Hi, small machine shops and packing firms keep asking for something to load their machines, fill boxes and do light assembly. I'd like a floor-mounted six-axis handling arm in the catalogue, at about 400 a year. It has to carry 7 kg at 927 mm, measured from the base axis to the wrist centre. The load's centre may sit 80 mm out from the tool face and 50 mm to the side. It should swing at least 300° round its base, do 250°/s or better on the three big axes, and come back to a spot within ±0.05 mm. If the power fails it mustn't drop the load, and it must still know where it is afterwards.

It bolts to our machine stands: four M12 on a 168 mm square. The base, with its fixed connectors, gets 300 mm of depth and 250 mm of width. Keep the arm under 60 kg. It runs from our 220 V servo cabinet, which stands beside it. Our grippers centre on a 64 mm rim, take M4 screws on a 54 mm circle and clock on a 4 mm pin 20 mm off centre. They need two 4 mm air lines and at least ten signal wires at the forearm, with nothing hanging outside for a carton to catch. Shops are dusty and wet, so IP54, up to 40 °C. A customer's fitter should be able to change a worn drive part or a cable on site.

Aim for a works cost of about €6,000 without the cabinet. We have turning, milling, sheet metal, welding, painting and assembly in house. Nearby there are moulders, forges, foundries of every kind, extruders, grinders, heat treaters, rubber cutters and board makers, and the usual catalogues for drives and bearings.

# The design

**1. What 7 kg at full stretch asks of each axis**

The tool face stands 90 mm beyond the wrist centre, so the load's centre is 170 mm from J5 and 1,057 mm from J2. The link masses are estimates: upper arm 15.5 kg, elbow 4.2, forearm 4.2 and wrist 2.3, with drives.

- J2, load: 7 × 9.81 × 1.057 = 73 N m.
- J2, links: 9.81 × (15.5 × 0.2 + 4.2 × 0.45 + 4.2 × 0.68 + 2.3 × 0.93) = 98 N m. Together that is 171 N m.
- J5: the side offset makes the lever 177 mm, so 7 × 9.81 × 0.177 = 12 N m, and about 13 with the wrist.

| Axis | Steady need, N m | Motor and gearing | Rated / peak, N m | Speed |
|---|---|---|---|---|
| J1 | none | 750 W, belt 32:40, size 32, 80:1 | 118 / 300 | 355°/s |
| J2 | 171 | 750 W, direct, size 32, 100:1 | 178 / 430 | 288°/s |
| J3 | 65 | 400 W, belt 24:24, size 25, 80:1 | 77 / 178 | 408°/s |
| J4 | 13 | 200 W, belt 22:27, size 20, 50:1 | 29 / 73 | 540°/s |
| J5 | 13 | 100 W, belt 40:33, size 17, 100:1 | 17 / 34 | 420°/s |
| J6 | 3.4 | 100 W, direct, size 17, 50:1 | 11 / 23 | 705°/s |

J2 settles the big motor. At 3,000 rpm, 750 W gives 2.39 N m, and 2.39 × 100 × 0.75 = 179 N m. A 400 W motor would give 95 and fall short.

**2. Gears without backlash**

A planetary gearbox with 3 arcminutes of play costs less. At J1 that play is 0.00087 × 1,100 = 1 mm at the load, ten times the whole 0.1 mm band. All six axes therefore get sealed strain-wave units, each with its own crossed-roller bearing.

**3. Two arms of nearly equal length, held on both sides**

The J2 axis stands 40 mm ahead of J1. The upper arm is 435 mm, and the forearm is 450 mm long and 45 mm above J3. Reach is 40 + 435 + √(450² + 45²) = 927 mm.

A link hung on one side of its reducer is simpler. But J1's peak of 300 N m would then tilt a single bearing, and 0.01 mm of give over 100 mm becomes 0.1 mm at 1 m. J2, J3 and J5 are forks instead, with the reducer at one cheek and a ball bearing on a hollow journal at the other. At J2 the two are some 150 mm apart, so each takes about 2 kN. The price is three more bearings and an alignment to shim.

**4. Motors tucked in, with the axes left open for cables**

- J1: a motor in line with the reducer would block the one straight way up for the cables. The motor stands upright in the base, 62 mm behind the axis, and drives a hollow reducer by belt.
- J2: the motor lies inside the upper arm's barrel.
- J3: a motor behind its reducer would reach 213 mm from the centre plane, where the cover's outer face lies at 117. It lies across the upper arm, on a belt.
- J4: its motor sits low in the elbow housing, so this axis is hollow too.
- J5: its motor lies 200 mm back in the forearm, which leaves the wrist 88 mm wide. Only flat reducers fit there.

Standard servos with belts also serve the cost aim better than hollow frameless motors. Each has a spring-applied brake and a multi-turn encoder, backed by a battery on the rear panel.

**5. Cables that twist instead of bend**

Drives keep to the left and cables to the right. Power and air run in one harness, signals in another. They pass acetal tubes of 30 mm bore at J1 and 16 mm at J4, and the hollow journals at J2 and J3. Only at J5 do they bend, in a loop. Fine wires lie loose in wide sleeves, so each twists by itself. A jacketed cable would twist as one thick bar. Twelve user wires and two air lines end on top of the forearm.

**6. Six hollow links from sand**

Milling the upper arm from solid would start with a block of 200 × 168 × 587 mm, or 53 kg. Its closed room also needs a core, which rules out plain pressure die casting. At 400 a year, A356 sand castings in T6 keep the tooling cheap.

Where the upper arm is closed it is roughly a box of 140 × 115 mm with walls mostly 8 to 9 mm thick. J2's peak of 430 N m stresses that to about 3 MPa, against some 60 in fatigue, so stiffness and pouring set the wall. The fork's cheeks are still to be calculated. Bearing seats, reducer seats and joint faces are machined, mostly from 2 mm of stock.

Eight M5 screws of class 10.9 carry J2's torque into the arm: 8 × 9 kN × 0.15 × 0.05 m = 540 N m by friction, against 430. Two 6 mm dowels clock the joint. But the heads press on the bare casting with 9,000 / 33 = 270 MPa, and it yields at about 200. To keep their preload they need hard washers, which aren't in the model yet. The ring screws of J1, J3, J4 and J5 bear on castings too and must be checked likewise.

**7. Steel bearings in warm aluminium**

At 60 °C a 125 mm aluminium seat outgrows the J2 bearing by about 125 × 40 × 0.00001 = 0.05 mm. The seat is made 0.084 mm tight, and C4 bearings have the play that this takes up. The journal slides into the inner ring.

**8. Keeping dust and splashes out**

Lip seals with dust lips close J1 and J4. Stiff cast covers lie on 1 mm solid nitrile squeezed to 0.8. Sheet covers bow between their screws, so they get 1.5 mm closed-cell nitrile squeezed to 1.

**9. Ends of travel**

J1 turns ±170°. A screw under the turret then meets a 12 mm post with a polyurethane sleeve. J2 and J3 land on pads, and J5 on a pin in a groove. J4 and J6 have software limits only. Matching slots or holes for a 4 mm gauge set the zero of every axis.

**Making**

- Links, cast covers and lids: A356, sand cast, machined, painted.
- Forearm covers and port plate: 5052 sheet, laser cut.
- Rear panel, bottom plate, motor plates, tie plates and brackets: steel, laser cut, the brackets bent.
- Pulleys and motor adapters: 6061, turned; pulley teeth milled.
- Journals, tool flange and J1 seal ring: C45, turned; the ring hardened and ground.
- Cable tubes and journal liners: acetal, turned.
- Gaskets: cut from sheet.
- Journal shims: stainless steel, laser cut. Cover liner: PET film. Encoder board: FR4.
- Bought: motors, reducers, belts, bearings, seals, sockets, buffers and screws.

**Assembly**

1. Bolt the J1 reducer to the base, add pulley, belt and motor from below, then cable tube and seal.
2. Lower the turret with its seal ring and bolt it through the lid opening. Lay the arm harnesses and close the lid.
3. Lower the upper arm between the cheeks. Insert the J2 drive from the left, then bearing, shim and journal from the right.
4. Fit the elbow housing likewise, with the J3 motor and belt.
5. Build wrist and forearm on the bench with J6, J5 and the J4 reducer. Bolt them to the elbow through its rear hatch, then add the J4 belt and motor.
6. Run the forearm harnesses, fit the panels, set the zeros and close the covers.

**Check against the brief**

- 7 kg at 927 mm with the stated offsets: to be tested. By the estimated masses the other axes have room to spare, but J2 needs 171 of its 178 N m at full stretch. If the links come out a tenth heavier, it exceeds its rating there. Before release they must be weighed, and the motor's heat in the closed barrel worked out. If J2 falls short, the links must get lighter or its drive larger.
- Swing of 300°: met as drawn, with 340°. The stronger J1 stop, not yet designed, must leave 300°.
- 250°/s on the big axes: met by the drives' ratings; the slowest is J2 at 288. With 7 kg at full stretch, to be tested.
- ±0.05 mm: to be tested.
- Load held and position kept without power: brakes on all six axes and battery-backed encoders; to be tested.
- Stand: met, four 13.5 mm holes on 168 mm.
- Base space: met, 202 of 250 mm wide and under 268 of 300 deep over the power socket.
- Under 60 kg: estimated at 51; to be weighed.
- 220 V cabinet: all six motors are made for 220 V. Whether the cabinet has a matching drive for each, and 2.5 kVA in all, must still be asked.
- Gripper face: met, a 64 mm rim, M4 threads on a 54 mm circle and a 4 mm pin hole 20 mm off centre.
- Air and signals: met as far as the port on the forearm, with two lines and twelve wires, all inside. Missed from there to the gripper, where they run outside and a carton can catch them; a guide for them must be designed before release.
- IP54 and 40 °C: to be tested.
- Service on site: J3 and J5 belts lie under side covers, and each harness comes out whole. The J1 and J4 belts surround the harness, which must be drawn first, and J1 also needs the arm off its stand. So do the arm harnesses, whose plugs in the base are reached from below. Missed for J1 and the arm harnesses, to be tested for the rest. Before release the base must get a covered opening in front, through which a fitter can reach J1's drive and the plugs with the arm on its stand, at some cost to the column's stiffness. The column must also grow 25 mm taller, as J1's motor has to drop 18 mm out of its belt and stands only 14 mm above the stand.
- €6,000: not costed. Sand castings, standard servos and laser-cut plates serve it, but quotes and working hours must be added up.

Two more weak spots. Stretched out at full speed the arm brings about ½ × 15 × 6.2² = 290 J to the J1 stop, which would shear and could let the arm hit someone. The cabinet must brake first, and the stop is no safeguard for a restricted space. Before release it must be made strong enough to halt the stretched arm from full speed with 7 kg and no braking, and be tested at that. A stouter screw and buffer will take some of the 340° swing, of which 300° must remain. The model still has the weak J1 stop and the shorter column, and its base lacks the front opening. The stops of J2, J3 and J5 must be worked out for full speed too. And a cold J2 bearing at the tight end of its tolerances can lose all its play. Its fit must be worked out for the coldest shop, and the seat's tolerance narrowed or a looser bearing class chosen.

design.py (build123d, millimetres) builds the pieces and their assembly, and ends with product, the parts list, where each made piece names the folder of its shop programs. Its other words: bodies: what moves as one, the first standing still; joins: how the copies of a body hold; joints: a tree, each at 0 in the pose drawn; couples: gears, screws, belts and cables; order: each copy with the way it comes from, and how far; show: about six seconds of the product at work; stands: false if it is held, hung or bolted down; mounted: what a wall, door or bench holds; carries: the load of its use; yearly: how many are made in a year; spec: the ratings, loads, sizes and flows of such a product; drives: what moves each axis; tools: tool points with their payload; harnesses: wires and cables with their ends, holds and runs, cut to length. Part 1 of 4:

FILE: design.py
"""Six-axis handling arm, 7 kg at 927 mm. Drives lie on its left (+y), the harness on its right (-y)."""

import math
from dataclasses import dataclass, replace
from functools import cache

from build123d import *


X, Y, Z = Vector(1, 0, 0), Vector(0, 1, 0), Vector(0, 0, 1)
LEFT, RIGHT = 1, -1
SIDES = {LEFT: "Left", RIGHT: "Right"}

# ---------------------------------------------------------------- standards

PITCH = {2.5: 0.45, 3: 0.5, 4: 0.7, 5: 0.8, 6: 1, 8: 1.25, 10: 1.5, 12: 1}  # ISO 261; M12 fine
CLEARANCE = {2.5: 2.9, 3: 3.4, 4: 4.5, 5: 5.5, 6: 6.6, 10: 11}  # ISO 273 medium
COUNTERBORE = {2.5: 5.3, 3: 6, 4: 7.8, 5: 9.4, 10: 18}
CAP, LOW, BUTTON, SUNK = "ISO4762", "DIN7984", "ISO7380", "ISO10642"  # those of reducers and stops are of class 10.9
TOOTHED = "button head screw with captive toothed washer"  # it bites through the paint of a sheet cover and earths it
HEADS = {  # diameter, height, key
    CAP: {2.5: (4.5, 2.5, 2), 3: (5.5, 3, 2.5), 4: (7, 4, 3), 5: (8.5, 5, 4), 6: (10, 6, 5), 8: (13, 8, 6), 10: (16, 10, 8)},
    LOW: {10: (16, 6, 7)},
    BUTTON: {2.5: (4.7, 1.3, 1.5), 3: (5.7, 1.65, 2), 4: (7.6, 2.2, 2.5), 5: (9.5, 2.75, 3)},
    TOOTHED: {3: (6, 2.05, 2), 4: (8, 2.7, 2.5)},  # over the washer
    SUNK: {3: (6.72, 1.86, 2), 5: (11.2, 3.1, 3)},
}
DRILL_POINT = 140
LEAD = 0.5  # lead-in chamfer of bores and spigots
EDGE_BREAK = 0.3  # of the cut edges that a hand meets; they are drawn sharp
SLIP, PRESS = 0.04, 0.02  # a pilot is so much smaller than its bore, a pressed pin so much larger
DOWEL_PLAY, RING_PLAY = 0.03, 0.02  # of a dowel in the piece that comes off, and of a bearing's floating ring
STOCK = 2  # machining stock on castings
DRAFT, CAST_RADIUS = 1.5, 3
BACK_FACE = 5  # room that is cleared over a screw seat on the far side of a wall
GASKET, GASKET_FREE = 0.8, 1  # solid nitrile, under the cast covers
SPONGE, SPONGE_FREE = 1, 1.5  # firm closed-cell nitrile of 0.55 g/cm3, which follows a sheet cover where it bows between its screws
O_RING, O_RING_STEP = 1.5, (2.1, 1.15)  # cord; width and depth of its step
SHIM, THIN, SHEET, STOUT, PANEL = 0.3, 1.52, 1.9, 3.04, 4.76  # stock gauges


# ---------------------------------------------------------------- kinds of feature and of bought unit


@dataclass(eq=False)
class Bore:
    """A round seat, from the middle of its mouth against out."""

    at: Vector
    out: Vector
    d: float
    depth: float
    lead: float = LEAD


@dataclass(eq=False)
class Flat:
    """A milled face: all is taken away within a rounded rectangle, to a height above the plane."""

    plane: Plane
    length: float
    width: float
    radius: float = 10
    height: float = STOCK + 1


@dataclass(eq=False)
class Holes:
    """Drilled, reamed or tapped holes; depth is that of the full diameter or the full thread."""

    points: list
    out: Vector
    d: float
    depth: float

    @property
    def core(self):
        """Diameter and depth of the tap drill."""
        return round(self.d - PITCH[self.d] + 0.001, 2 if self.d < 3 else 1), self.depth + 2 * PITCH[self.d]


@dataclass(eq=False)
class Bolts:
    """Like screws on one link. Points lie under the heads, grip reaches to the thread, sink is the counterbore."""

    name: str
    link: str
    points: list
    out: Vector
    d: float
    length: float
    grip: float
    head: str = CAP
    sink: float = 0
    through: float = 0  # the wall, where it is tapped right through

    @property
    def threads(self):
        depth = max(self.length - self.grip, self.through) + 2 * PITCH[self.d]
        return Holes([p - self.out * self.grip for p in self.points], self.out, self.d, depth)


@dataclass(frozen=True)
class Motor:
    """AC servo with brake and absolute encoder: flange at z = 0, shaft up, sockets toward +x."""

    watts: int
    amps: float
    grams: int
    frame: float
    length: float
    flange: float
    pilot: float
    circle: float
    screw: float
    shaft: float
    shoulder: float
    tip: float
    key: float
    end_screw: float
    washer: float
    cap: float
    mouth: float  # of its sockets, from the axis
    sockets: tuple  # use, plug, beside the axis, behind the flange


@dataclass(frozen=True)
class Reducer:
    """Strain-wave unit with a crossed-roller bearing: the inner ring's face at z = 0, the flange above it."""

    size: int
    ratio: int
    grams: int
    outer: tuple  # diameter, bolt circle, screw, count
    inner: tuple
    step: float  # from the ring's face to the flange
    thick: float
    nose: tuple  # pilot on the ring: diameter, height
    back: tuple  # pilot behind the flange
    shaft: tuple  # input: diameter, bore, from z, to z
    tail: tuple = (0, 0)  # where the case goes on behind the flange: diameter, length

    @property
    def length(self):
        return self.step + self.thick + self.tail[1]


@dataclass(frozen=True)
class Bracket:
    """For a cable tie: a foot with two holes, and a tongue with a head that keeps the tie on."""

    thick: float
    pitch: float
    screw: float
    reach: float  # from the holes to the tongue's outer face, or to its end if it stays flat
    height: float
    width: float
    ear: float = 3


@dataclass(frozen=True)
class Groove:
    """Of an HTD pulley: a round root, flanks that flare by so many degrees, and rounded tips."""

    depth: float
    root: float
    flare: float
    tip: float
    pitch_line: float  # over the tips
    back: float  # of the belt, over the tips


@dataclass(frozen=True)
class Belt:
    """HTD belt stage."""

    pitch: float
    length: float
    width: float
    driver: int
    driven: int

    def radius(self, teeth):
        """Of a pulley's tips."""
        return teeth * self.pitch / math.tau - HTD[self.pitch].pitch_line

    @property
    def centres(self):
        free = self.length - (self.driver + self.driven) * self.pitch / 2
        return (free + math.sqrt(free**2 - 2 * ((self.driven - self.driver) * self.pitch / math.pi) ** 2)) / 4

    @property
    def face(self):
        """Length of its pulleys: one flange, and teeth as long as the two flanges of the stage are apart."""
        return RIM + self.width + 2 * BELT_PLAY


def ring(plane, circle, count, z=0.0, start=None):
    """Points of a bolt circle; unless told, they straddle the plane's x axis."""
    start = 180 / count if start is None else start
    return [plane.from_local_coords(Vector(circle / 2, 0, z).rotate(Axis.Z, start + 360 * k / count)) for k in range(count)]


def corners(plane, length, width, z=0.0):
    return [plane.from_local_coords((a * length / 2, b * width / 2, z)) for a, b in ((1, 1), (-1, 1), (-1, -1), (1, -1))]


def on_y(y, spots):
    return [Vector(x, y, z) for x, z in spots]


def at_y(y):
    """The plane at y in which a side view (x, z) is drawn."""
    return Plane.XZ.offset(-y)


# ---------------------------------------------------------------- skeleton

SHOULDER_FORWARD, SHOULDER_HEIGHT = 40, 390
UPPER_ARM, ELBOW_OFFSET, FOREARM, WRIST = 435, 45, 450, 90
J2 = Vector(SHOULDER_FORWARD, 0, SHOULDER_HEIGHT)
J3 = J2 + Z * UPPER_ARM
J5 = J3 + X * FOREARM + Z * ELBOW_OFFSET
ORIGIN = {"base": Vector(), "turret": Vector(), "upper arm": J2, "elbow": J3, "forearm": J5, "wrist": J5, "flange": J5}
RANGES = {1: (-170, 170), 2: (-100, 135), 3: (-185, 63), 4: (-190, 190), 5: (-120, 120), 6: (-360, 360)}
# N m rated and peak, deg/s: the lower of what the reducer bears and what the motor gives, at 75% efficiency and up to 6000 rpm
RATINGS = {1: (118, 300, 355), 2: (178, 430, 288), 3: (77, 178, 408), 4: (29, 73, 540), 5: (17, 34, 420), 6: (11, 23, 705)}
PAYLOAD = 7

# ---------------------------------------------------------------- drives

# Each motor's plug bears its peak current: 20 A a pin for 13.2 A, 9 for 7.8, and 5 for 4.5 or less
MEGA_FIT, MINI_FIT, MICRO_FIT, BRAKE_PLUG, ENCODER_PLUG = "Mega-Fit 2x2", "Mini-Fit 2x3", "Micro-Fit 2x3", "Micro-Fit 2", "DF11 2x4"
SOCKETS = {MEGA_FIT: (11.5, 13.4, 13.7), MINI_FIT: (9.5, 14.5, 10.3), MICRO_FIT: (6.5, 10.6, 7.6), BRAKE_PLUG: (6.5, 4.6, 7.6), ENCODER_PLUG: (6.5, 10.6, 7.6)}  # deep, wide, high
# Flanges, pilots and shaft diameters are the standard ones of frames 80, 60 and 40; the shafts are ordered short
MOTOR_750 = Motor(750, 4.4, 2900, 80, 122, 8, 70, 90, 6, 19, 7, 22, 6, 5, 25, 52, 14, (("motor", MEGA_FIT, -13.5, 113), ("brake", BRAKE_PLUG, 0, 113), ("encoder", ENCODER_PLUG, 12, 113)))
MOTOR_400 = Motor(400, 2.6, 1600, 60, 118, 7, 50, 70, 5, 14, 7, 19, 5, 5, 22, 50, 14, (("motor", MINI_FIT, 12, 109), ("encoder", ENCODER_PLUG, -9, 109)))
MOTOR_200 = replace(MOTOR_400, watts=200, amps=1.5, grams=1200, length=100, tip=17.5, sockets=(("motor", MICRO_FIT, 9, 91), ("encoder", ENCODER_PLUG, -9, 91)))
MOTOR_100 = Motor(100, 1.1, 620, 40, 88, 5, 30, 46, 4, 8, 4.5, 20, 3, 3, 12, 32, 20, (("motor", MICRO_FIT, 0, 47), ("encoder", ENCODER_PLUG, 0, 61)))
MOTORS = {1: replace(MOTOR_750, tip=18.5), 2: replace(MOTOR_750, tip=35), 3: MOTOR_400, 4: MOTOR_200, 5: replace(MOTOR_100, shoulder=5.5, tip=11.5), 6: MOTOR_100}
MOTOR_PILOT, BRAKE_LENGTH, ENCODER_LENGTH = 2.5, 28, 18
WASHERS, WASHER_DRAW = {3: 2.5, 5: 3.5}, 0.5  # thickness of the end washer for each screw; a hub is so much longer than its shaft

# The wrist's units are of the flat series, 18.5 long and 23.5 over their covers. At 100:1 one bears a mean 27 N m and a peak of 37;
# at 50:1 it is rated 11 and 23. The other four are of the standard length: J1 is rated 118 and 304, and the high-torque units
# of J2, J3 and J4 are rated 178 and 433, 82 and 178, and 33 and 73.
REDUCER_SERIES = {1: "standard", 2: "high-torque", 3: "high-torque", 4: "high-torque", 5: "flat", 6: "flat"}
REDUCERS = {
    1: Reducer(32, 80, 3100, (142, 132, 5, 12), (115, 100, 5, 12), 20, 20, (85, 4), (115, 4), (45, 36, -1, 63.5)),
    2: Reducer(32, 100, 3100, (142, 132, 5, 12), (114, 100, 5, 16), 17, 18, (76, 4), (0, 0), (32, 19, -4, 41), (120, 7)),
    3: Reducer(25, 80, 1400, (110, 102, 4, 12), (86, 77, 4, 12), 16, 11, (60, 4), (0, 0), (20, 0, -3, 35.5), (93, 7)),
    4: Reducer(20, 50, 950, (90, 84, 3, 12), (72, 62, 3, 16), 12, 18, (50, 4), (50, 5), (30, 21, -18.5, 32)),
    5: Reducer(17, 100, 500, (80, 74, 3, 12), (62, 54, 3, 8), 7.5, 11, (0, 0), (0, 0), (26, 8, 0.5, 23), (66, 5)),
    6: Reducer(17, 50, 560, (84, 76, 3, 12), (64, 54, 2.5, 8), 6.5, 12, (30, 2), (64, 3), (16, 8, -1.5, 25)),
}
INPUT_CIRCLE = {1: (40.5, 6, 3), 4: (25.5, 4, 2.5), 5: (16, 3, 3)}  # threads in the end of the input shaft: circle, count, size
COVER_RECESSES, SPIGOT = {1: 50, 4: 33, 6: 36}, 2  # in a reducer's cover, for the spigot of a cable tube or adapter

HTD = {5: Groove(2.16, 1.56, 7, 0.48, 0.57, 1.6), 3: Groove(1.28, 0.91, 7, 0.3, 0.38, 1.2)}  # for ISO 13050 belts H5M and H3M
BELTS = {1: Belt(5, 305, 12, 32, 40), 3: Belt(5, 425, 9, 24, 24), 4: Belt(5, 225, 9, 22, 27), 5: Belt(3, 510, 6, 40, 33)}
# Each pulley has one flange. The teeth of a stage lie level, with a flange beyond either end, and the belt has its play to each
RIM, RIM_HEIGHT, RIM_FLARE, BELT_PLAY = 1.5, 2, 0.4, 1
PULLEY_RECESS, PULLEY_SEAT, J5_HUB = 3.2, 5.5, 7
PLATES = {1: 6.35, 3: 4.76, 4: 4.76, 5: 4.76}  # motor plates
J1_PLATE, J1_PLATE_EARS, J4_PLATE_EDGE, J5_PLATE = (83, 83), (44, 110), 6, (68, 42)
TENSION = 3  # travel of their slots

BEARINGS = {  # ISO 15: bore, outside, width; grams
    2: ("6820", 100, 125, 13, 310), 3: ("6814", 70, 90, 10, 135), 5: ("6808", 40, 52, 7, 33), "5 pulley": ("6705", 25, 32, 4, 7),
}
# An outer ring is so much larger than its seat, which is held to the tolerance: the loosest pair of J2 or J3 still grips at 60 C,
# and class C4 (0.046 to 0.084 at these two) has the play that the fit takes up
BEARING_PRESS, SEAT_TOLERANCE = {2: 0.084, 3: 0.063, 5: 0.04}, 0.01
JOURNALS = {2: (146, 4, 136.5, 10, 13, 92), 3: (110, 4, 101, 8, 11.5, 62), 5: (68, 2.5, 60.5, 4, 5.5, 34)}  # flange, thick, bolt circle, pilot length, to the bearing, bore
JOURNAL_PLAY = {2: 0.1, 3: 0.06, 5: SLIP}
LINERS = {2: (3, 8), 3: (2.5, 6.5)}  # acetal, snapped into a journal for the harness to slide on: wall, radius of the outer mouth
LINER_NOSE, LINER_BRIM, LINER_BARB, LINER_PLAY = 3, 1.5, 0.4, 0.1
TUBES = {1: (33, 30, 70, 60, 81), 4: (19, 16, 46, 38.5, 63)}  # outside, bore, flange, bolt circle, length
TUBE_FLANGE, TUBE_PLAY, TUBE_MOUTHS = 3, 1, (1, 4)
SEALS = {1: (160, 185, 10), 4: (90, 100, 6)}  # ISO 6194, with a dust lip and grease between the lips: shaft, bore, width
SEAL_PRESS = 0.3  # their rubber jackets are so much larger than the bore
SEAL_RING, SEAL_RING_PRESS, SEAL_LEAD = (152, 13), 0.08, (0.8, 2.2)  # the hardened track of J1, plunge ground to Ra 0.4: bore, height
ADAPTERS = {2: (114, 11), 6: (64, 8)}  # diameter, thickness
ADAPTER_PLAY = {2: 0.1, 6: 0.2}  # in their links: dowels centre the one, a spigot the other
J6_ADAPTER_CIRCLE, O_RINGS = 52, {2: 76, 6: 60}

# Where each reducer and motor stands, on the link that its name gives
REDUCER_AT = {
    1: ("base", Plane((0, 0, 218), X, -Z)),
    2: ("turret", Plane(J2 + Y * 75, X, Y)),
    3: ("upper arm", Plane((0, 61, UPPER_ARM), X, Y)),
    4: ("elbow", Plane((80, 0, ELBOW_OFFSET), Y, X)),
    5: ("wrist", Plane((0, 45, 0), X, -Y)),
    6: ("wrist", Plane((83.5, 0, 0), Y, -X)),
}
BELT_WAY = {1: -X, 3: (-Z).rotate(Axis.Y, 6.4), 4: (-Z).rotate(Axis.X, 17), 5: (-X).rotate(Axis.Y, -2.2)}  # from reducer to motor
MOTOR_AT = {
    1: ("base", Plane(Z * 136 + BELT_WAY[1] * BELTS[1].centres, -X, Z)),
    2: ("upper arm", Plane(Y * 64, -X, Y)),
    3: ("upper arm", Plane(Vector(0, 88, UPPER_ARM) + BELT_WAY[3] * BELTS[3].centres, (-Z).rotate(Axis.Y, -16), Y)),
    4: ("elbow", Plane(Vector(46, 0, ELBOW_OFFSET) + BELT_WAY[4] * BELTS[4].centres, -Y, X)),
    5: ("forearm", Plane(Y * 44.5 + BELT_WAY[5] * BELTS[5].centres, -BELT_WAY[5], Y)),
    6: ("wrist", Plane(X * 54, -Y, X)),
}
GEAR = {n: plane for n, (_, plane) in REDUCER_AT.items()}
MOUNT = {n: plane for n, (_, plane) in MOTOR_AT.items()}
PULLEY_AT = {  # the driven pulleys, from their flanges, but that of J5 from the end of its teeth
    1: ("base", GEAR[1].offset(REDUCERS[1].shaft[3] - PULLEY_SEAT)),
    3: ("upper arm", Plane(GEAR[3].offset(REDUCERS[3].shaft[3] + BELTS[3].face).origin, X, -Y)),
    4: ("elbow", Plane(GEAR[4].offset(REDUCERS[4].shaft[2] + PULLEY_SEAT).origin, Y, -X)),
    5: ("forearm", Plane(GEAR[5].offset(REDUCERS[5].shaft[2] - J5_HUB).origin, X, Y)),
}


def seen_from(link, home, plane):
    """A plane of the link home, in the coordinates of another link."""
    return Plane(plane.origin + ORIGIN[home] - ORIGIN[link], plane.x_dir, plane.z_dir)


def flange_bolts(n, link, length, behind=False, through=0):
    """Through a reducer's flange into a link."""
    unit, plane = REDUCERS[n], seen_from(link, *REDUCER_AT[n])
    _, circle, d, count = unit.outer
    points = ring(plane, circle, count, unit.step + unit.thick * behind)
    return Bolts(f"J{n} flange screw", link, points, plane.z_dir * (1 if behind else -1), d, length, unit.thick, through=through)


def ring_bolts(n, link, length, grip, sink=0, start=None):
    """Through a link into a reducer's inner ring."""
    plane, (_, circle, d, count) = seen_from(link, *REDUCER_AT[n]), REDUCERS[n].inner
    return Bolts(f"J{n} ring screw", link, ring(plane, circle, count, -grip, start), -plane.z_dir, d, length, grip, sink=sink)


def ring_dowels(n, link, count, grip, start=0):
    """Through a link, on the bolt circle of a reducer's inner ring."""
    plane = seen_from(link, *REDUCER_AT[n])
    return Holes(ring(plane, REDUCERS[n].inner[1], count, 0, start), plane.z_dir, DOWELS[n][0], grip + 1)


def screw_seat(bolts, d):
    """The face on which a circle of screws bears, inside a casting."""
    middle = sum(bolts.points, Vector()) / len(bolts.points)
    return Bore(middle + bolts.out * BACK_FACE, bolts.out, d, BACK_FACE, 0)


def motor_bolts(n, length):
    motor, (link, plane) = MOTORS[n], MOTOR_AT[n]
    wall = PLATES[n] if n in PLATES else ADAPTERS[n][1]
    return Bolts(f"J{n} motor screw", link, ring(plane, motor.circle, 4, -motor.flange), -plane.z_dir, motor.screw, length, motor.flange, through=wall)


def pulley_bolts(n, length, grip):
    (link, plane), (circle, count, d) = PULLEY_AT[n], INPUT_CIRCLE[n]
    return Bolts(f"J{n} pulley screw", link, ring(plane, circle, count, BELTS[n].face - PULLEY_RECESS, 0), plane.z_dir, d, length, grip)


def end_bolt(name, link, plane, motor, seat):
    """Draws a washer and a keyed hub against the shoulder of a shaft."""
    d = motor.end_screw
    return Bolts(name, link, [plane.offset(seat + WASHERS[d]).origin], plane.z_dir, d, 2 * d + 2, WASHERS[d] + WASHER_DRAW, SUNK)


FLANGE_BOLTS = {
    1: flange_bolts(1, "base", 30, through=12),
    2: flange_bolts(2, "turret", 30, behind=True, through=12),
    3: flange_bolts(3, "upper arm", 20, behind=True, through=10),
    4: flange_bolts(4, "forearm", 25, through=9),
    5: flange_bolts(5, "wrist", 16, through=5),
    6: flange_bolts(6, "wrist", 18),
}
J3_CLOCK = 10  # so that the heads of the ring screws pass the frame of the hatch
RING_BOLTS = {
    1: ring_bolts(1, "turret", 20, 10),
    2: ring_bolts(2, "upper arm", 30, 21),
    3: ring_bolts(3, "elbow", 16, 7, start=J3_CLOCK),
    4: ring_bolts(4, "elbow", 14, 8),
    5: ring_bolts(5, "forearm", 10, 5),
    6: ring_bolts(6, "flange", 10, 3.5, sink=3),
}
DOWELS = {1: (5, 16), 2: (6, 16), 3: (4, 10), 4: (3, 12), 5: (4, 10)}  # they clock each link on its reducer
PULL_THREADS = {4: 2.5, 5: 3, 12: 6}  # of dowels that can't be driven out from behind
RING_DOWELS = {n: ring_dowels(n, RING_BOLTS[n].link, 1, RING_BOLTS[n].grip, start) for n, start in {1: 0, 3: J3_CLOCK + 15, 4: 0}.items()}
# At J2 the threads behind the motor's corners hold the adapter, and those beside its flats the arm
J2_ADAPTER_BOLTS = replace(ring_bolts(2, "upper arm", 14, 5.5, sink=5.5), name="J2 adapter screw")
J2_ADAPTER_BOLTS.points = [p for k, p in enumerate(J2_ADAPTER_BOLTS.points) if k % 4 in (1, 2)]
RING_BOLTS[2].points = [p for k, p in enumerate(RING_BOLTS[2].points) if k % 4 in (0, 3)]
J6_ADAPTER_BOLTS = Bolts("J6 adapter screw", "wrist", ring(MOUNT[6], J6_ADAPTER_CIRCLE, 4, 0, 0), -X, 3, 12, ADAPTERS[6][1])
MOTOR_BOLTS = {n: motor_bolts(n, length) for n, length in {1: 14, 2: 18, 3: 12, 4: 12, 5: 10, 6: 12}.items()}
PULLEY_BOLTS = {
    1: pulley_bolts(1, 14, BELTS[1].face - PULLEY_RECESS - PULLEY_SEAT),
    4: pulley_bolts(4, 10, BELTS[4].face - PULLEY_RECESS - PULLEY_SEAT),
    5: pulley_bolts(5, 18, BELTS[5].face - PULLEY_RECESS + J5_HUB),
}
WASHER_SEAT = {n: MOTORS[n].tip + WASHER_DRAW for n in MOTORS}
END_BOLTS = {n: end_bolt(f"J{n} shaft screw", *MOTOR_AT[n], MOTORS[n], WASHER_SEAT[n]) for n in MOTORS}
J3_INPUT_BOLT = end_bolt("J3 input screw", *REDUCER_AT[3], MOTOR_400, REDUCERS[3].shaft[3] + BELTS[3].face)
TUBE_AT = {1: ("turret", Plane(GEAR[1].origin + Z * REDUCERS[1].nose[1], X, Z)), 4: ("forearm", seen_from("forearm", *REDUCER_AT[4]).offset(REDUCERS[4].length + REDUCERS[4].back[1]))}
TUBE_BOLTS = {n: Bolts(f"J{n} tube screw", link, ring(plane, TUBES[n][3], 4, TUBE_FLANGE), plane.z_dir, 3, 6, TUBE_FLANGE, BUTTON) for n, (link, plane) in TUBE_AT.items()}
JOURNAL_AT = {2: ("turret", Plane(J2 - Y * 86, X, -Y)), 3: ("upper arm", Plane((0, -77, UPPER_ARM), X, -Y)), 5: ("forearm", Plane(Y * -49.5, X, -Y))}
JOURNAL_BOLTS = {
    n: Bolts(f"J{n} journal screw", JOURNAL_AT[n][0], ring(JOURNAL_AT[n][1], JOURNALS[n][2], 6, JOURNALS[n][1], start), -Y, d, length, JOURNALS[n][1], BUTTON, through=wall)
    for n, d, length, wall, start in ((2, 4, 12, 10.5, 30), (3, 4, 12, 10, 0), (5, 3, 6, 4.5, 30))
}
JOURNAL_SEATS = {n: Bore(plane.origin - Y * (STOCK + 1), -Y, JOURNALS[n][0] + 1, STOCK + 1, 0) for n, (_, plane) in JOURNAL_AT.items()}
JOURNAL_BORES = {n: Bore(plane.origin, -Y, BEARINGS[n][2] + 1, JOURNAL_BOLTS[n].through + 0.5) for n, (_, plane) in JOURNAL_AT.items()}

BRACKETS = {"base": Bracket(STOUT, 18, 4, 27, 115, 16), "elbow": Bracket(STOUT, 18, 4, 34, 52, 10), "wrist": Bracket(THIN, 12, 3, 7.5, 26, 6, 6)}
TIE_PLATE, TONGUE_HEAD = Bracket(THIN, 28, 4, 22, 0, 10), 5
TERMINAL = 1  # thickness of the ring terminal under a bonding screw

# ---------------------------------------------------------------- base

FOOT, FOOT_THICK, FOOT_CORNER, FOOT_PITCH, FOOT_BLEND, FOOT_EDGE = 202, 18, 18, 168, 4, 2.5
COLUMN, COLUMN_TOP, COLUMN_WALL = 200, 213, 10
BOX_BACK, BOX_WIDTH, BOX_BOTTOM, BOX_TOP, BOX_WALL, BOX_EDGE, BOX_BLEND = -137, 130, 3, 193, 9, 4, 5
DECK, DECK_THICK, BASE_FLOOR = 178, 12, 12
BOSS_LEVEL, BASE_BOSS = MOUNT[1].origin.Z + PLATES[1], 13  # bosses that hang from the deck
STOP_RADIUS = 112.5
J1_POST, BUFFER, BUFFER_LEVEL = (12, 40), (11.8, 24, 10), 199  # the stop post, and the sleeve that is stretched over it: bore, outside, height
BOARD, BOARD_CORNER, BOARD_THICK, BOARD_HOLES = (44, 86), 3, 1.6, (24, 76)
BOARD_AT = Plane((54, 0, BOSS_LEVEL), X, -Z)
PANEL_AT = Plane((BOX_BACK, 0, (BOX_TOP + BOX_BOTTOM) / 2), -Y, -X)
PANEL_SIZE, BOX_MOUTH = (BOX_WIDTH, 186, 4), (BOX_WIDTH - 2 * BOX_WALL, 172, 6)
BRACKET_AT = {
    "base": Plane((0, 46, BOSS_LEVEL), -Y, -Z),
    "elbow": Plane((MOUNT[4].origin.X + PLATES[4], -42, ELBOW_OFFSET), Y, -X),
    "wrist": Plane((0, -33, 17.5), -Z, -Y),
}

BASE_SOLE = Flat(Plane((0, 0, 0), X, -Z), FOOT + 20, FOOT + 20, height=6)
BASE_TOP = Flat(Plane.XY.offset(COLUMN_TOP), COLUMN + 10, COLUMN + 10, height=6)
BASE_BACK = Flat(PANEL_AT, BOX_WIDTH + 10, BOX_TOP + 10, height=6)
BUFFER_SEAT = Bore(Vector(-STOP_RADIUS, 0, BUFFER_LEVEL + 3), Z, 23, 3, 0)
J1_POST_HOLE = Holes([Vector(-STOP_RADIUS, 0, BUFFER_LEVEL)], Z, J1_POST[0], J1_POST[1] - BUFFER[2] + 1)
J1_SEAL_SEAT = Bore(Z * COLUMN_TOP, Z, *SEALS[1][1:])
J1_SEAT = Bore(Z * (DECK + 3), Z, 150, 3, 0)
J1_BORE, DECK_HOLE = Bore(Z * DECK, Z, REDUCERS[1].back[0], REDUCERS[1].back[1] + 1), 60
BOTTOM_SEAT = Bore(Vector(), -Z, 184, 6, 0)
BOTTOM_MOUTH = 164
FOOT_HOLES = Holes(corners(Plane.XY, FOOT_PITCH, FOOT_PITCH), -Z, 13.5, FOOT_THICK + 2)  # for M12 floor bolts
FOOT_SPOTS = Holes(corners(Plane.XY, FOOT_PITCH, FOOT_PITCH, FOOT_THICK + 1.5), Z, 25, 2)
FOOT_DOWELS = Holes([Vector(x, -92, 0) for x in (-63, 63)], -Z, 6, FOOT_THICK + 2)
PLATE_BOLTS = {1: Bolts("J1 plate screw", "base", corners(Plane((-43, 0, MOUNT[1].origin.Z)), 28, 96), -Z, 5, 16, PLATES[1])}
BOARD_BOLTS = Bolts("Board screw", "base", corners(BOARD_AT, *BOARD_HOLES, BOARD_THICK), -Z, 3, 8, BOARD_THICK)
BRACKET_BOLTS = {
    link: Bolts(f"{link.capitalize()} bracket screw", link, ring(BRACKET_AT[link], b.pitch, 2, b.thick), BRACKET_AT[link].z_dir, b.screw, 2 * b.screw + 2, b.thick, CAP if b.screw > 3 else BUTTON)
    for link, b in BRACKETS.items()
}
BOND_BOLTS = {  # every link is earthed by a ring terminal on a bare spot face
    "base": Bolts("Inner earth screw", "base", [Vector(16, 66, BOSS_LEVEL - TERMINAL)], -Z, 4, 8, TERMINAL),
    "turret": Bolts("Turret earth screw", "turret", [Vector(62, -87, 303)], -Y, 4, 8, TERMINAL),
    "upper arm": Bolts("Upper arm earth screw", "upper arm", on_y(-80, [(-44, 348), (22, 346)]), -Y, 4, 8, TERMINAL),
    "elbow": Bolts("Elbow earth screw", "elbow", [BRACKET_AT["elbow"].offset(TERMINAL).origin - Z * 28], -X, 4, 8, TERMINAL),
    "forearm": Bolts("Forearm earth screw", "forearm", [Vector(-107, -37, 22)], -Y, 4, 8, TERMINAL),
    "wrist": Bolts("Wrist earth screw", "wrist", [BRACKET_AT["wrist"].offset(TERMINAL).origin - Z * 31], -Y, 3, 8, TERMINAL, BUTTON, through=8),
}
DECK_BOLTS = PLATE_BOLTS[1], BOARD_BOLTS, BRACKET_BOLTS["base"], BOND_BOLTS["base"]
BOTTOM_BOLTS = Bolts("Bottom plate screw", "base", ring(Plane.XY, 173, 6, BOTTOM_SEAT.depth - SPONGE - SHEET), -Z, 4, 8, SPONGE + SHEET, TOOTHED, through=6)
PANEL_SPOTS = [(u, v) for u in (-60.5, 60.5) for v in (-80, 0, 80)]
PANEL_FACE = PANEL_AT.offset(SPONGE + PANEL)
PANEL_BOLTS = Bolts("Panel screw", "base", [PANEL_FACE.from_local_coords(p) for p in PANEL_SPOTS], -X, 4, 12, SPONGE + PANEL, BUTTON)
EARTH_BOLTS = {s: Bolts(f"{name} earth screw", "base", on_y(s * 97, [(-17, 159)]), Y * s, 4, 6, 0, BUTTON, 3, 9) for s, name in SIDES.items()}

# Sockets and fittings: flange, its holes and screw, body outside, body inside
POWER_SOCKET = ((93, 43, 4), (83, 32), 4, (73, 36, 22), (64, 34, 14))  # heavy-duty housing size 10B
ENCODER_SOCKET = ((28, 28, 3), (20, 20), 3, (21, 18), (20, 12))
USER_SOCKET = ((22, 22, 2), (16.5, 16.5), 2.5, (18, 12), (15, 10))
BATTERY_CASE = ((68, 34, 3), (60, 26), 3, (53, 31, 18), (12, 8, 6))
FITTING = (15, 4, 12, 13, 15)  # across flats, height of the hexagon, thread, height outside, length inside
HOSE = 4
PANEL_PLACES = {"power": (0, -58), "encoder": (-34, 12), "user": (34, 12), "battery": (0, 60), "earth": (0, -22), "bond": (-40, -18)}
PANEL_FITTINGS = [(22, -16), (42, -16)]

# ---------------------------------------------------------------- turret

# A row spans a section from (x0, z0) to (x1, z1): half width, crown at either end, bulge of the sides, corner
TURRET_ROWS = [
    (-100, 214, 100, 214, 100, 50, 50, 13.4, 18),
    (-99, 232, 100, 230, 101, 48, 49, 10, 18),
    (-95, 254, 100, 248, 104, 40, 43, 6, 18),
    (-87, 288, 103, 276, 111, 28, 26, 3, 18),
    (-68, 346, 111, 317, 123, 11, 9, 1, 18),
    (-54, 386, 118, 343, 127, 4, 4, 0.5, 18),
    (-44, 417, 124, 363, 127, 3, 3, 0.5, 18),
]
TURRET_BOTTOM, TURRET_WALL = TURRET_ROWS[0][1], 7
SHOULDER_GAP, SHOULDER_SEAM, SHOULDER_SILL = 74, 96, 248
SADDLE_TOP, SADDLE_RADIUS, SADDLE_FILLET, SADDLE_EDGE = 278, 174, 20, 2.5
CHEEK_ROOM = [(SHOULDER_FORWARD, SHOULDER_HEIGHT, 74), (-22, 325, 30), (-36, 277, 14), (0, 287, 30), (44, 277, 14), (58, 318, 28)]  # circles (x, z, r)
TURRET_ROOM, TURRET_FLOOR, CABLE_WAY = 182, 230, 90
SHOULDER_SPOTS = [(40, 469), (119, 402), (90, 310), (42, 256), (-42, 256), (-58, 318), (-29, 430)]
SHOULDER_NOTCHES, COVER_NOTCH = {0: 90, 1: 9, 2: -27, 5: 185, 6: 150}, (22, 7)  # the pockets of these screws open outward, in this direction
SHOULDER_WALL, COVER_BOSS = 4, 10.5
STOP_SPOTS = [(-17, 101), (29, 101)]  # the J2 stop screws, on the upper arm
STOP_BOSS, STOP_BOSS_TOP = 16, 76.5
STOP_NOTCH, STOP_OVERRUN = 84, 0.5  # the notches reach this far out; degrees from the end of a range to its buffer
J2_BUFFER, J2_STROKE = (18, 9.5, 6), 2  # a pad in the end of each notch, and the degrees by which it may give
LUG, LUG_LEVEL = (16, 15.5, 31), 210  # for the J1 stop screw: width, height at its nose and inside the wall; underside
LUG_BLEND, LUG_EDGE = (104.3, 16.5, 6), 4  # of a flank into the wall (x, y, r); round its top
LIFT_PAD, LIFT_LEVEL, LIFT_FACE = (36, 16), 232, 108

TURRET_SKIRT = Bore(Z * (TURRET_BOTTOM - SEALS[1][2]), -Z, SEAL_RING[0] + SEAL_RING_PRESS, SEALS[1][2])  # a spigot for the seal ring
TURRET_RECESS = Bore(TURRET_SKIRT.at, -Z, 142, GEAR[1].origin.Z - TURRET_SKIRT.at.Z)
TURRET_PILOT = Bore(GEAR[1].origin, -Z, REDUCERS[1].nose[0], 13)
TURRET_SCREW_SEAT = screw_seat(RING_BOLTS[1], 111)
LID_SEAT, LID_MOUTH, LID_LEDGE, LID_WALL = Bore(Z * 284, Z, 123, 21, 0), 111, 6, 4
LID_LEVEL = LID_SEAT.at.Z - LID_SEAT.depth
LID_RIM = Bore(Z * SADDLE_TOP, Z, LID_SEAT.d - 1, SADDLE_TOP - LID_LEVEL - GASKET, 0)  # milled true to the screw holes
LID_BOLTS = Bolts("Turret lid screw", "turret", ring(Plane.XY, 110, 4, LID_LEVEL + 4, 30), Z, 3, 10, 4, sink=11, through=LID_LEDGE)
LID_FACE = Flat(Plane(Z * (LID_LEVEL + GASKET), X, -Z), LID_SEAT.d + 12, LID_SEAT.d + 10)
SHOULDER_SEATS = {s: Flat(Plane((30, s * SHOULDER_SEAM, SHOULDER_SILL + 120), X, Y * s), 220, 240, height=40) for s in SIDES}
SHOULDER_BOLTS = {s: Bolts(f"{name} shoulder screw", "turret", on_y(s * (SHOULDER_SEAM + 3.5), SHOULDER_SPOTS), Y * s, 4, 10, 3.5, sink=26) for s, name in SIDES.items()}
J2_SEAT = Bore(GEAR[2].offset(REDUCERS[2].step + 4).origin, Y, REDUCERS[2].outer[0], 4)  # centres the reducer, in line with the journal's bore
J2_BORE = Bore(GEAR[2].offset(REDUCERS[2].step).origin, Y, 118, FLANGE_BOLTS[2].through + 1)
TIE_PLATE_AT = {"turret": Plane((-4, -86, 305), -Z, -Y), "upper arm": Plane((-8, -77, 368), -Z, -Y)}
TIE_BOLTS = {link: Bolts(f"{link.capitalize()} tie screw", link, ring(plane, TIE_PLATE.pitch, 2, THIN), -Y, TIE_PLATE.screw, 6, THIN, BUTTON) for link, plane in TIE_PLATE_AT.items()}
TIE_SEATS = {link: Flat(plane, 20, 48, 7) for link, plane in TIE_PLATE_AT.items()}
LIFT_SEATS = {s: Flat(Plane((0, s * LIFT_FACE, LIFT_LEVEL), X, Y * s), 50, 26) for s in SIDES}
LIFT_THREADS = {s: Holes(on_y(s * LIFT_FACE, [(-10, LIFT_LEVEL), (10, LIFT_LEVEL)]), Y * s, 8, 11) for s in SIDES}
LUG_SEAT = Flat(Plane((STOP_RADIUS, 0, LUG_LEVEL), X, -Z), 30, 28)
J1_STOP_BOLT = Bolts("J1 stop screw", "turret", [Vector(STOP_RADIUS, 0, LUG_LEVEL)], -Z, 8, 12, 0)
COVER_PAD, COVER_PAD_PITCH = (32, 12), 20  # on both left covers, for the user's fittings
SHOULDER_PAD_AT, ELBOW_PAD_AT = Plane((SHOULDER_FORWARD, 131, 418), X, Y), Plane((0, 121, 428), X, Y)

# ---------------------------------------------------------------- upper arm, about J2

BARREL, WAIST, HEAD, POD = (0, 0, 84), (390, 268, -350), (0, UPPER_ARM, 68), (-17, 283, 57)  # circles (x, z, r) of the side view
ARM_OUTLINE, POD_OUTLINE = [BARREL, WAIST, HEAD, POD], [POD, WAIST, HEAD]
ARM_SIDE, ARM_HUB, ARM_EDGE, ARM_CROWN, ARM_WALL = 70, 73, 10, 3, 8
ELBOW_GAP, ELBOW_SEAM, ELBOW_OUTSIDE, ELBOW_COVER_EDGE, ELBOW_COVER_WALL = 67, 100, 117, 14, 3.5
POD_FLARE, POD_RIM = 16, 12
CROTCH, CROTCH_FILLET = (16, 317, 23), 10  # the lip between the cheeks: x, z, r
CROTCH_SLOPES = {1: 58, -1: 19}  # forward; backward, where the elbow housing lies down
SCOOP = (313, 285, 277, 4.8, 76)  # in the front, for the folded forearm: centre x and z, radius, hollow across, half width
ELBOW_SPOTS = [(0, 494.5), (59, 445), (42.5, 355), (29.5, 270), (-21, 234.5), (-65.5, 279), (-62.5, 360), (-59.5, 440)]
ELBOW_BOLTS = {s: Bolts(f"{name} elbow screw", "upper arm", on_y(s * (ELBOW_SEAM + 8), ELBOW_SPOTS), Y * s, 3, 14, 8, sink=9) for s, name in SIDES.items()}
ARM_BARS, ARM_BAR = [(-28, 95), (-28, 195)], 10  # cast-in bars for cable ties: y, z

ARM_HUBS = {s: Flat(Plane(Y * s * ARM_HUB, X, Y * s), 160, 160) for s in SIDES}
PULLEY_RELIEFS = [Bore(Vector(p.X, ELBOW_OUTSIDE - 6, p.Z), -Y, 28, 3, 0) for p in (GEAR[3].origin, MOUNT[3].origin)]  # in the left cover
ELBOW_SEATS = {s: Flat(Plane((-4, s * ELBOW_SEAM, 364), X, Y * s), 160, 300) for s in SIDES}
J2_ADAPTER_SEAT = Bore(Y * ARM_HUB, Y, ADAPTERS[2][0], ARM_HUB - MOUNT[2].origin.Y)
J2_WINDOW = Flat(Plane(MOUNT[2].offset(-13).origin, X, Y), MOTOR_750.frame + 2, MOTOR_750.frame + 2, height=16)
J2_SCREW_SEAT = screw_seat(RING_BOLTS[2], 111)
J2_DOWELS = Holes(ring(MOUNT[2], REDUCERS[2].inner[1], 2, 0, 0), Y, DOWELS[2][0], RING_BOLTS[2].grip - ADAPTERS[2][1] + 1)  # from the adapter into the arm
J3_SEAT = Bore(GEAR[3].offset(REDUCERS[3].step + 4).origin, Y, REDUCERS[3].outer[0], 4, 0)  # centres the reducer, in line with the journal's bore
J3_BORE = Bore(GEAR[3].offset(REDUCERS[3].step).origin, Y, 90, 11)
J3_MOTOR_SEAT = Bore(MOUNT[3].offset(3).origin, Y, 89, 3, 0)
J3_WINDOW = Flat(MOUNT[3].offset(-12), MOTOR_400.frame + TENSION + 3, MOTOR_400.frame + 3, 8, 13)
J3_FORK_FACES = {s: Bore(Vector(0, s * (ELBOW_GAP + 0.5 - BACK_FACE), UPPER_ARM), Y * -s, 122, BACK_FACE, 0) for s in SIDES}  # skimmed opposite the elbow's hubs
PLATE_BOLTS[3] = Bolts("J3 plate screw", "upper arm", corners(MOUNT[3], 20, 72, PLATES[3]), Y, 4, 12, PLATES[3], BUTTON, through=8.5)
STOP_BOLTS = Bolts("J2 stop screw", "upper arm", on_y(-STOP_BOSS_TOP, STOP_SPOTS), -Y, 10, 20, 0, LOW, sink=STOCK + 1, through=21)


def buffer_plane(n, way, spot, along, toward):
    """The face of a buffer: where a spot of the link that joint n moves has come just past one end of the range."""
    return Plane(Rot(Y=RANGES[n][way > 0] + way * STOP_OVERRUN) * Plane(spot, along, toward).location)


J2_BUFFER_AT = {
    way: seen_from("turret", "upper arm", buffer_plane(2, way, (x, J2_BUFFER[1] / 2 - STOP_NOTCH, z), (x, 0, z), (way * z, 0, -way * x))).offset(HEADS[LOW][STOP_BOLTS.d][0] / 2)
    for way, (x, z) in zip((-1, 1), STOP_SPOTS)
}
# Backward, the elbow's top lands on a pad behind the crotch; forward, a pad under its chin lands on the crotch's lip
J3_BUFFER, CHIN_BUFFER, CHIN_BUFFER_SIDE, CHIN_OVERRUN = (16, 48, 8), (12, 24, 6), 25, 1
J3_BUFFER_AT = seen_from("upper arm", "elbow", buffer_plane(3, -1, (62, 0, 101), X, Z))
FOLDED_LIP = Vector(CROTCH[0], CHIN_BUFFER_SIDE, CROTCH[1] - UPPER_ARM).rotate(Axis.Y, -RANGES[3][1] - CHIN_OVERRUN)
CHIN_BUFFER_AT = Plane(Plane(FOLDED_LIP, X + Z, Z - X).offset(CROTCH[2]).location * Rot(X=DRAFT))

# ---------------------------------------------------------------- elbow housing, about J3

ELBOW_ROWS = [
    (99, -9, 99, 99, 54, 15.8, 15.8, 15.8, 12),
    (86, -18, 86, 99, 56, 16, 14, 12, 13),
    (68, -33, 68, 100, 59, 14, 11, 7, 13),
    (46, -52, 44, 100, 62, 8, 8, 3, 11),
    (22, -64, 18, 97, 63, 4, 7, 1, 8),
    (-2, -67, -8, 91, 63, 3, 7, 1, 6),
    (-28, -62, -35, 76, 63, 3, 7, 1, 6),
    (-52, -47, -58, 50, 63, 3, 6, 1, 6),
    (-69, -18, -70, 18, 63, 3, 4, 1, 6),
]
ELBOW_FRONT, ELBOW_WALL, ELBOW_HUB, ELBOW_BULKHEAD = ELBOW_ROWS[0][0], 5, 116, 70
ELBOW_HUBS = {LEFT: Flat(Plane(Y * 65, X, Y), 130, 130), RIGHT: Flat(Plane(Y * -65.5, X, -Y), 130, 130)}
ELBOW_FACE = Flat(Plane((ELBOW_FRONT, 0, ELBOW_OFFSET), Y, X), 116, 116, height=5)
J3_PILOT = Bore(Y * GEAR[3].origin.Y, Y, REDUCERS[3].nose[0], 11)
J3_RECESS = Bore(ELBOW_HUBS[LEFT].plane.origin, Y, J3_BORE.d, ELBOW_HUBS[LEFT].plane.origin.Y - J3_PILOT.at.Y, 0)
J3_SCREW_SEAT = screw_seat(RING_BOLTS[3], 86)
J4_SEAL_SEAT = Bore(ELBOW_FACE.plane.origin, X, *SEALS[4][1:])
J4_RECESS = Bore(ELBOW_FACE.plane.origin, X, 93, ELBOW_FRONT - GEAR[4].origin.X, 0)
J4_PILOT = Bore(GEAR[4].origin, X, REDUCERS[4].nose[0], 11)
J4_SCREW_SEAT = screw_seat(RING_BOLTS[4], 69)
PLATE_BOLTS[4] = Bolts("J4 plate screw", "elbow", [Vector(MOUNT[4].origin.X, y, z) for y, z in ((-24, -14), (-24, 12), (40, 35))], -X, 4, 12, PLATES[4])
BULKHEAD_BOLTS = PLATE_BOLTS[4], BRACKET_BOLTS["elbow"], BOND_BOLTS["elbow"]
HATCH_LEAN = 25
HATCH_AT = Plane(Vector(-46.5, 0, 11.5).rotate(Axis.Y, HATCH_LEAN), Z.rotate(Axis.Y, HATCH_LEAN), (-X).rotate(Axis.Y, HATCH_LEAN))
HATCH, HATCH_MOUTH, HATCH_FRAME = Flat(HATCH_AT, 118, 104, 10, 32), (107, 93, 20), 5
DRIVER_WAY = Flat(Plane((-6, 0, max(p.Z for p in RING_BOLTS[4].points)), Y, -X), 21, 8.5, 4.1, 12)  # through its frame, to the two top screws of the J4 ring
HATCH_BOLTS = Bolts("Elbow lid screw", "elbow", corners(HATCH_AT, 103, 89, 3), HATCH_AT.z_dir, 3, 8, 3, sink=16)
ELBOW_LID_FACE = Flat(Plane(Z * GASKET, X, -Z), HATCH.length + 10, HATCH.width + 10)
TOP_PADS, TOP_PAD, TOP_PAD_LEVEL = (31, 62), (12, 38), 101
TOP_PAD_SEAT = Flat(Plane((sum(TOP_PADS) / 2, 0, TOP_PAD_LEVEL)), 60, 50)
TOP_PAD_THREADS = Holes([Vector(x, y, TOP_PAD_LEVEL) for x in TOP_PADS for y in (-10, 10)], Z, 4, 6)
SIDE_BOSS = Bore(Vector(76, -63, 58), -Y, 19.05, 3, 0)
SIDE_PLUG = Bolts("Side plug screw", "elbow", [SIDE_BOSS.at + Y * SIDE_BOSS.depth], -Y, 4, 6, 0, BUTTON)
CHIN_PLUG, CHIN_BOSS = Bolts("Chin plug screw", "elbow", [Vector(72.5, 0, -24)], X, 5, 6, 0, sink=20, through=6), 10
CHIN_RIB, CHIN_RIB_REACH = (15, 22, 1.5), {LEFT: 38, RIGHT: 3}  # seat of the buffer

# ---------------------------------------------------------------- forearm and wrist, about the wrist centre

FOREARM_ROWS = [
    (-350, -54, -350, 54, 54, 15.8, 15.8, 15.8, 6),
    (-325, -53, -325, 53, 57.5, 14, 13, 12, 6),
    (-299, -53, -299, 53, 61.5, 12, 11, 7.5, 5),
    (-270, -52, -270, 52, 64, 9, 8, 4, 4),
    (-225, -52, -225, 51, 64, 6, 5, 3.5, 4),
    (-165, -51, -165, 50, 64, 4, 3, 3, 3),
    (-85, -50, -85, 50, 64, 3, 3, 3, 3),
    (-40, -49, -40, 49, 64, 3, 3, 3, 3),
    (0, -48, 0, 48, 64, 3, 3, 3, 3),
]
FOREARM_ROOT, FOREARM_SIDE, FOREARM_WALL, FOREARM_LAND = FOREARM_ROWS[0][0], 61, 5, 8
FOREARM_COVER = [(-259, 0, 38), (-165, -4, 40), (-85, -4, 40), (0, 0, 42.5), (-85, 4, 40), (-165, 4, 40)]
FOREARM_SPOTS = [(-293, 0), (38.5, 0), *((x, s * z) for x, z in ((-246, 35), (-165, 40), (-84, 40), (-9, 38.5)) for s in SIDES)]
FOREARM_PIN_HOLES = [(-25, -38), (-25, 38)]
FOREARM_COVER_EDGE = 0.5  # chamfer of both faces, as either may lie outside
FOREARM_BOLTS = {s: Bolts(f"{name} forearm screw", "forearm", on_y(s * (FOREARM_SIDE + SPONGE + SHEET), FOREARM_SPOTS), Y * s, 3, 8, SPONGE + SHEET, TOOTHED) for s, name in SIDES.items()}
COVER_LINER = 0.5  # film inside the right cover, on which the loop of J5 slides
WRIST_GAP, FORK_ROOT, FORK_FILLET, FORK_WALL = 45, -93, 15, 7
FOREARM_BAR_AT, FOREARM_BAR = Vector(-122, -44, 0), 8  # an upright cast-in bar for cable ties
FOREARM_SEATS = {s: Flat(Plane((-135, s * FOREARM_SIDE, 0), X, Y * s), 390, 110, height=5) for s in SIDES}
FOREARM_FACE = Flat(Plane(X * FOREARM_ROOT, Y, -X), 116, 116, height=5)
FORK_FACES = {s: Flat(Plane((5, s * (WRIST_GAP - 12), -42)), 110, 24, height=84) for s in SIDES}

J4_SEAT = Bore(X * FOREARM_ROOT, -X, REDUCERS[4].outer[0], 10)
J4_PASSAGE = Bore(X * (FOREARM_ROOT + J4_SEAT.depth), -X, 54, 10)
J5_SCREW_SEAT = Bore(Y * (WRIST_GAP + 8), Y, 64, 3, 0)
J5_BELT_WAY = Flat(Plane(J5_SCREW_SEAT.at - Y * J5_SCREW_SEAT.depth + BELT_WAY[5] * 60, BELT_WAY[5], Y), 104, 46)  # the cheek is milled clear of the belt
J5_PULLEY_SEAT = Bore(Y * (WRIST_GAP + RING_BOLTS[5].grip), Y, BEARINGS["5 pulley"][2] + RING_PLAY, BEARINGS["5 pulley"][3], 0.3)  # its bearing takes the belt's pull
J5_PULLEY_BEARING_AT = Plane(J5_PULLEY_SEAT.at, X, -Y)
J5_BORE = Bore(J5_PULLEY_SEAT.at, Y, 30, 8, 0)
J5_DOWELS = Holes(ring(GEAR[5], REDUCERS[5].inner[1], 2, -RING_BOLTS[5].grip), Y, DOWELS[5][0], DOWELS[5][1] + 1)
# The second of them takes a diamond pin, which clocks the ring and gives way along the line to the first
DIAMOND_HEAD, DIAMOND_LAND, DIAMOND_RELIEF = 3.98, 0.8, 3.2  # over its lands (f7), their width, over its relief
# A pin in the right cheek runs in a groove of the wrist, and stops it so many degrees past the range
J5_STOP_PIN, J5_STOP_RADIUS, J5_GROOVE, J5_OVERRUN = (5, 12), 38.5, (5.556, 4.5), 3
J5_STOP_HOLE = Holes([Vector(-J5_STOP_RADIUS, -WRIST_GAP - FORK_WALL, 0)], -Y, J5_STOP_PIN[0], FORK_WALL + 1)
J5_GROOVE_ARC = RANGES[5][1] + J5_OVERRUN - math.degrees((J5_GROOVE[0] - J5_STOP_PIN[0]) / 2 / J5_STOP_RADIUS)  # to either side
J5_MOTOR_SEAT = Flat(MOUNT[5], J5_PLATE[0] + 6, J5_PLATE[1] + 2, 5)
J5_WINDOW = Flat(MOUNT[5].offset(-7), MOTOR_100.frame + TENSION + 2, MOTOR_100.frame + 2, 5, 10)
PLATE_BOLTS[5] = Bolts("J5 plate screw", "forearm", corners(MOUNT[5], 54, 32, PLATES[5]), Y, 3, 10, PLATES[5], BUTTON, through=6)
PORT_AT = Plane((-148, 0, 46.2))
PORT_SIZE, PORT_MOUTH = (62, 62, 6), (42, 50, 8)
PORT_SEAT = Flat(PORT_AT, PORT_SIZE[0] + 0.6, PORT_SIZE[1] + 0.6, 5, 5)
PORT_FACE = PORT_AT.offset(SPONGE + STOUT)
PORT_BOLTS = Bolts("Port plate screw", "forearm", corners(PORT_FACE, 52, 52), Z, 3, 8, SPONGE + STOUT, SUNK, through=6.5)
PORT_FITTINGS, PORT_SOCKET = [(-10, -16), (10, -16)], (4, 11)

WRIST_ROWS = [
    (67, -42, 67, 42, 42, 33, 33, 1, 2),
    (55, -42, 55, 42, 42, 33, 33, 1, 2),
    (43, -42, 43, 42, 44, 26, 26, 1, 2),
    (30, -43, 30, 43, 45.5, 10, 10, 0.5, 2),
    (15, -45, 15, 45, 45.5, 2, 2, 0.5, 2),
    (0, -45, 0, 45, 45.5, 1, 1, 0.5, 2),
]
WRIST_SIDE, WRIST_ROOM, WRIST_ROOM_SIDES, WRIST_NECK = 44, 80, (-34, 21.5), 60
WRIST_WEB = (24, 8, 19)  # behind its bearing, for cable bracket and earth screw: width, thickness, gap for the plugs
WRIST_SEATS = {s: Flat(Plane((5, s * WRIST_SIDE, 0), X, Y * s), 110, 100) for s in SIDES}
WRIST_FACE = Flat(Plane(GEAR[6].offset(REDUCERS[6].length).origin, Y, X), 94, 94, height=5)
J5_SEAT = Bore(Y * WRIST_SIDE, Y, REDUCERS[5].outer[0], REDUCERS[5].step + REDUCERS[5].thick - WRIST_GAP + WRIST_SIDE)
J5_PASSAGE = Bore(J5_SEAT.at - Y * J5_SEAT.depth, Y, REDUCERS[5].tail[0] + 1, 7, 0)
J6_BORE = Bore(WRIST_FACE.plane.origin, X, ADAPTERS[6][0], 18)
BEARING_AT = {2: ("upper arm", Plane(Y * -ARM_HUB, X, Y)), 3: ("elbow", Plane(ELBOW_HUBS[RIGHT].plane.origin, X, Y)), 5: ("wrist", Plane(Y * -WRIST_SIDE, X, Y))}
BEARING_SEATS = {n: Bore(plane.origin, -Y, BEARINGS[n][2] - BEARING_PRESS[n], BEARINGS[n][3]) for n, (_, plane) in BEARING_AT.items()}
BEARING_SHOULDERS = {n: Bore(BEARING_SEATS[n].at, -Y, d, BEARINGS[n][3] + 4, 0) for n, d in {2: 118, 3: 85.5, 5: 48}.items()}
TOOL_FLANGE_AT = Plane(GEAR[6].origin, Y, X)
TOOL_FLANGE, TOOL_HOLES, TOOL_THREAD = WRIST - GEAR[6].origin.X, 24, 4
TOOL_PIN = Holes([Vector(20, 0, TOOL_FLANGE)], Z, 4, TOOL_FLANGE + 1)  # 4 H7: it clocks the tool, which is centred on the flange's rim, 64 h7


def zero_slot(face, middle, depth=4):
    """Across the edge of a round face."""
    return Flat(Plane(face.origin + middle - face.z_dir * depth, middle, face.z_dir), 11, ZERO_GAUGE, 1.2, depth)


def zero_hole(axis, spot, y, depth):
    return Holes([axis + spot + Y * y], -Y, ZERO_GAUGE, depth)


# An axis is at zero when a gauge enters both its links: a blade their slots, or a pin their holes under the right cover
ZERO_GAUGE = 4
J1_ZERO, J4_ZERO = (X * (COLUMN / 2 + 2)).rotate(Axis.Z, 160), Z * -(FOREARM_ROWS[0][4] + 3)
J2_ZERO, J3_ZERO, J5_ZERO = ((X * r).rotate(Axis.Y, -angle) for r, angle in ((80, 60), (60.5, 50), (39, 25)))
ZERO_SLOTS = {
    "base": zero_slot(BASE_TOP.plane, J1_ZERO), "turret": zero_slot(Plane(Z * TURRET_BOTTOM, X, -Z), J1_ZERO),
    "elbow": zero_slot(ELBOW_FACE.plane, J4_ZERO), "forearm": zero_slot(FOREARM_FACE.plane, J4_ZERO),
    "wrist": zero_slot(WRIST_FACE.plane, Z * -(REDUCERS[6].outer[0] / 2 + 3)), "flange": zero_slot(Plane.XY.offset(TOOL_FLANGE), Y * -(REDUCERS[6].inner[0] / 2 + 3), 3),
}
ZERO_HOLES = {
    2: {"turret": zero_hole(J2, J2_ZERO, -SHOULDER_SEAM, SHOULDER_SEAM - SHOULDER_GAP + 1), "upper arm": zero_hole(Vector(), J2_ZERO, -ARM_SIDE, 4)},
    3: {"upper arm": zero_hole(Z * UPPER_ARM, J3_ZERO, -ELBOW_SEAM, ELBOW_SEAM - ELBOW_GAP + 1), "elbow": zero_hole(Vector(), J3_ZERO, -63, 6)},
    5: {"forearm": zero_hole(Vector(), J5_ZERO, -FOREARM_SIDE, FOREARM_SIDE - WRIST_GAP + 1), "wrist": zero_hole(Vector(), J5_ZERO, -WRIST_SIDE, 4)},
}
# A boss in each right cast cover presses the gasket on the mouth of the cheek's zero hole: x, z
SHOULDER_ZERO_BOSS, ELBOW_ZERO_BOSS = ({LEFT: [], RIGHT: [(p.X, p.Z) for p in hole.points]} for hole in (ZERO_HOLES[2]["turret"], ZERO_HOLES[3]["upper arm"]))


def placed_on(face, spot):
    return Plane(face.from_local_coords(spot), face.x_dir, face.z_dir)


def socket_bolts(name, link, plane, socket, wall=PANEL):
    flange, holes, d = socket[:3]
    return Bolts(name, link, corners(plane, *holes, flange[2]), plane.z_dir, d, 2 * d, flange[2], BUTTON if d > 2.5 else CAP, through=wall)


SOCKET_AT = {name: placed_on(PANEL_FACE, spot) for name, spot in PANEL_PLACES.items()} | {"port": placed_on(PORT_FACE, PORT_SOCKET)}
FITTING_AT = [*(("base", placed_on(PANEL_FACE, p)) for p in PANEL_FITTINGS), *(("forearm", placed_on(PORT_FACE, p)) for p in PORT_FITTINGS)]
SOCKET_BOLTS = {
    "power": socket_bolts("Power socket screw", "base", SOCKET_AT["power"], POWER_SOCKET),
    "encoder": socket_bolts("Encoder socket screw", "base", SOCKET_AT["encoder"], ENCODER_SOCKET),
    "user": socket_bolts("User socket screw", "base", SOCKET_AT["user"], USER_SOCKET),
    "battery": socket_bolts("Battery case screw", "base", SOCKET_AT["battery"], BATTERY_CASE),
    "port": socket_bolts("Port socket screw", "forearm", SOCKET_AT["port"], USER_SOCKET, STOUT),
    "earth": Bolts("Panel earth screw", "base", [SOCKET_AT["earth"].origin], -X, 4, 6, 0, through=PANEL),
    "bond": Bolts("Panel bonding screw", "base", [SOCKET_AT["bond"].offset(-PANEL - TERMINAL).origin], X, 4, 6, TERMINAL, through=PANEL),
}


# ---------------------------------------------------------------- forms and features


def block(x0, x1, y0, y1, z0, z1):
    return Solid.make_box(abs(x1 - x0), abs(y1 - y0), abs(z1 - z0), Plane((min(x0, x1), min(y0, y1), min(z0, z1))))


def rod(d, start, end, draft=0.0):
    """A round bar or boss, d across at its end and thicker toward its start by the draft."""
    way = Vector(end) - Vector(start)
    plane = Plane(start, z_dir=way)
    if draft:
        return Solid.make_cone(d / 2 + way.length * math.tan(math.radians(draft)), d / 2, way.length, plane)
    return Solid.make_cylinder(d / 2, way.length, plane)


def chamber(d, low, high):
    """A cored room about z, with the radius that the sand wants in its corners."""
    drum = rod(d, Z * low, Z * high)
    return drum.fillet(CAST_RADIUS, drum.edges().filter_by(GeomType.CIRCLE))


def slab(plane, length, width, radius, start, end, taper=0.0):
    """A rounded rectangle on a plane, from one height to another."""
    with BuildPart() as body:
        with BuildSketch(plane.offset(start)):
            RectangleRounded(length, width, min(radius, min(length, width) / 2 - 0.1))
        extrude(amount=end - start, taper=taper)
    return body.solid()


def spun(profile, at=(0, 0, 0), out=Z):
    """A profile of (radius, height), revolved about out."""
    face = Face(Wire.make_polygon([(r, 0, z) for r, z in profile]))
    return Plane(at, z_dir=out) * Solid.revolve(face, 360, Axis.Z)


def wrap(circles, inset=0.0):
    """The outline that a band takes round circles (x, y, r), anticlockwise; a negative radius presses it in."""
    circles = [(Vector(x, y), r - inset) for x, y, r in circles]
    spans = []
    for (a, ra), (b, rb) in zip(circles, circles[1:] + circles[:1]):
        out = (b - a).normalized().rotate(Axis.Z, -math.degrees(math.acos((ra - rb) / (b - a).length)))
        spans.append((a + out * ra, b + out * rb))
    edges = []
    for (start, end), (after, _) in zip(spans, spans[1:] + spans[:1]):
        edges += [Edge.make_line(start, end), Edge.make_tangent_arc(end, end - start, after)]
    return Wire(edges)
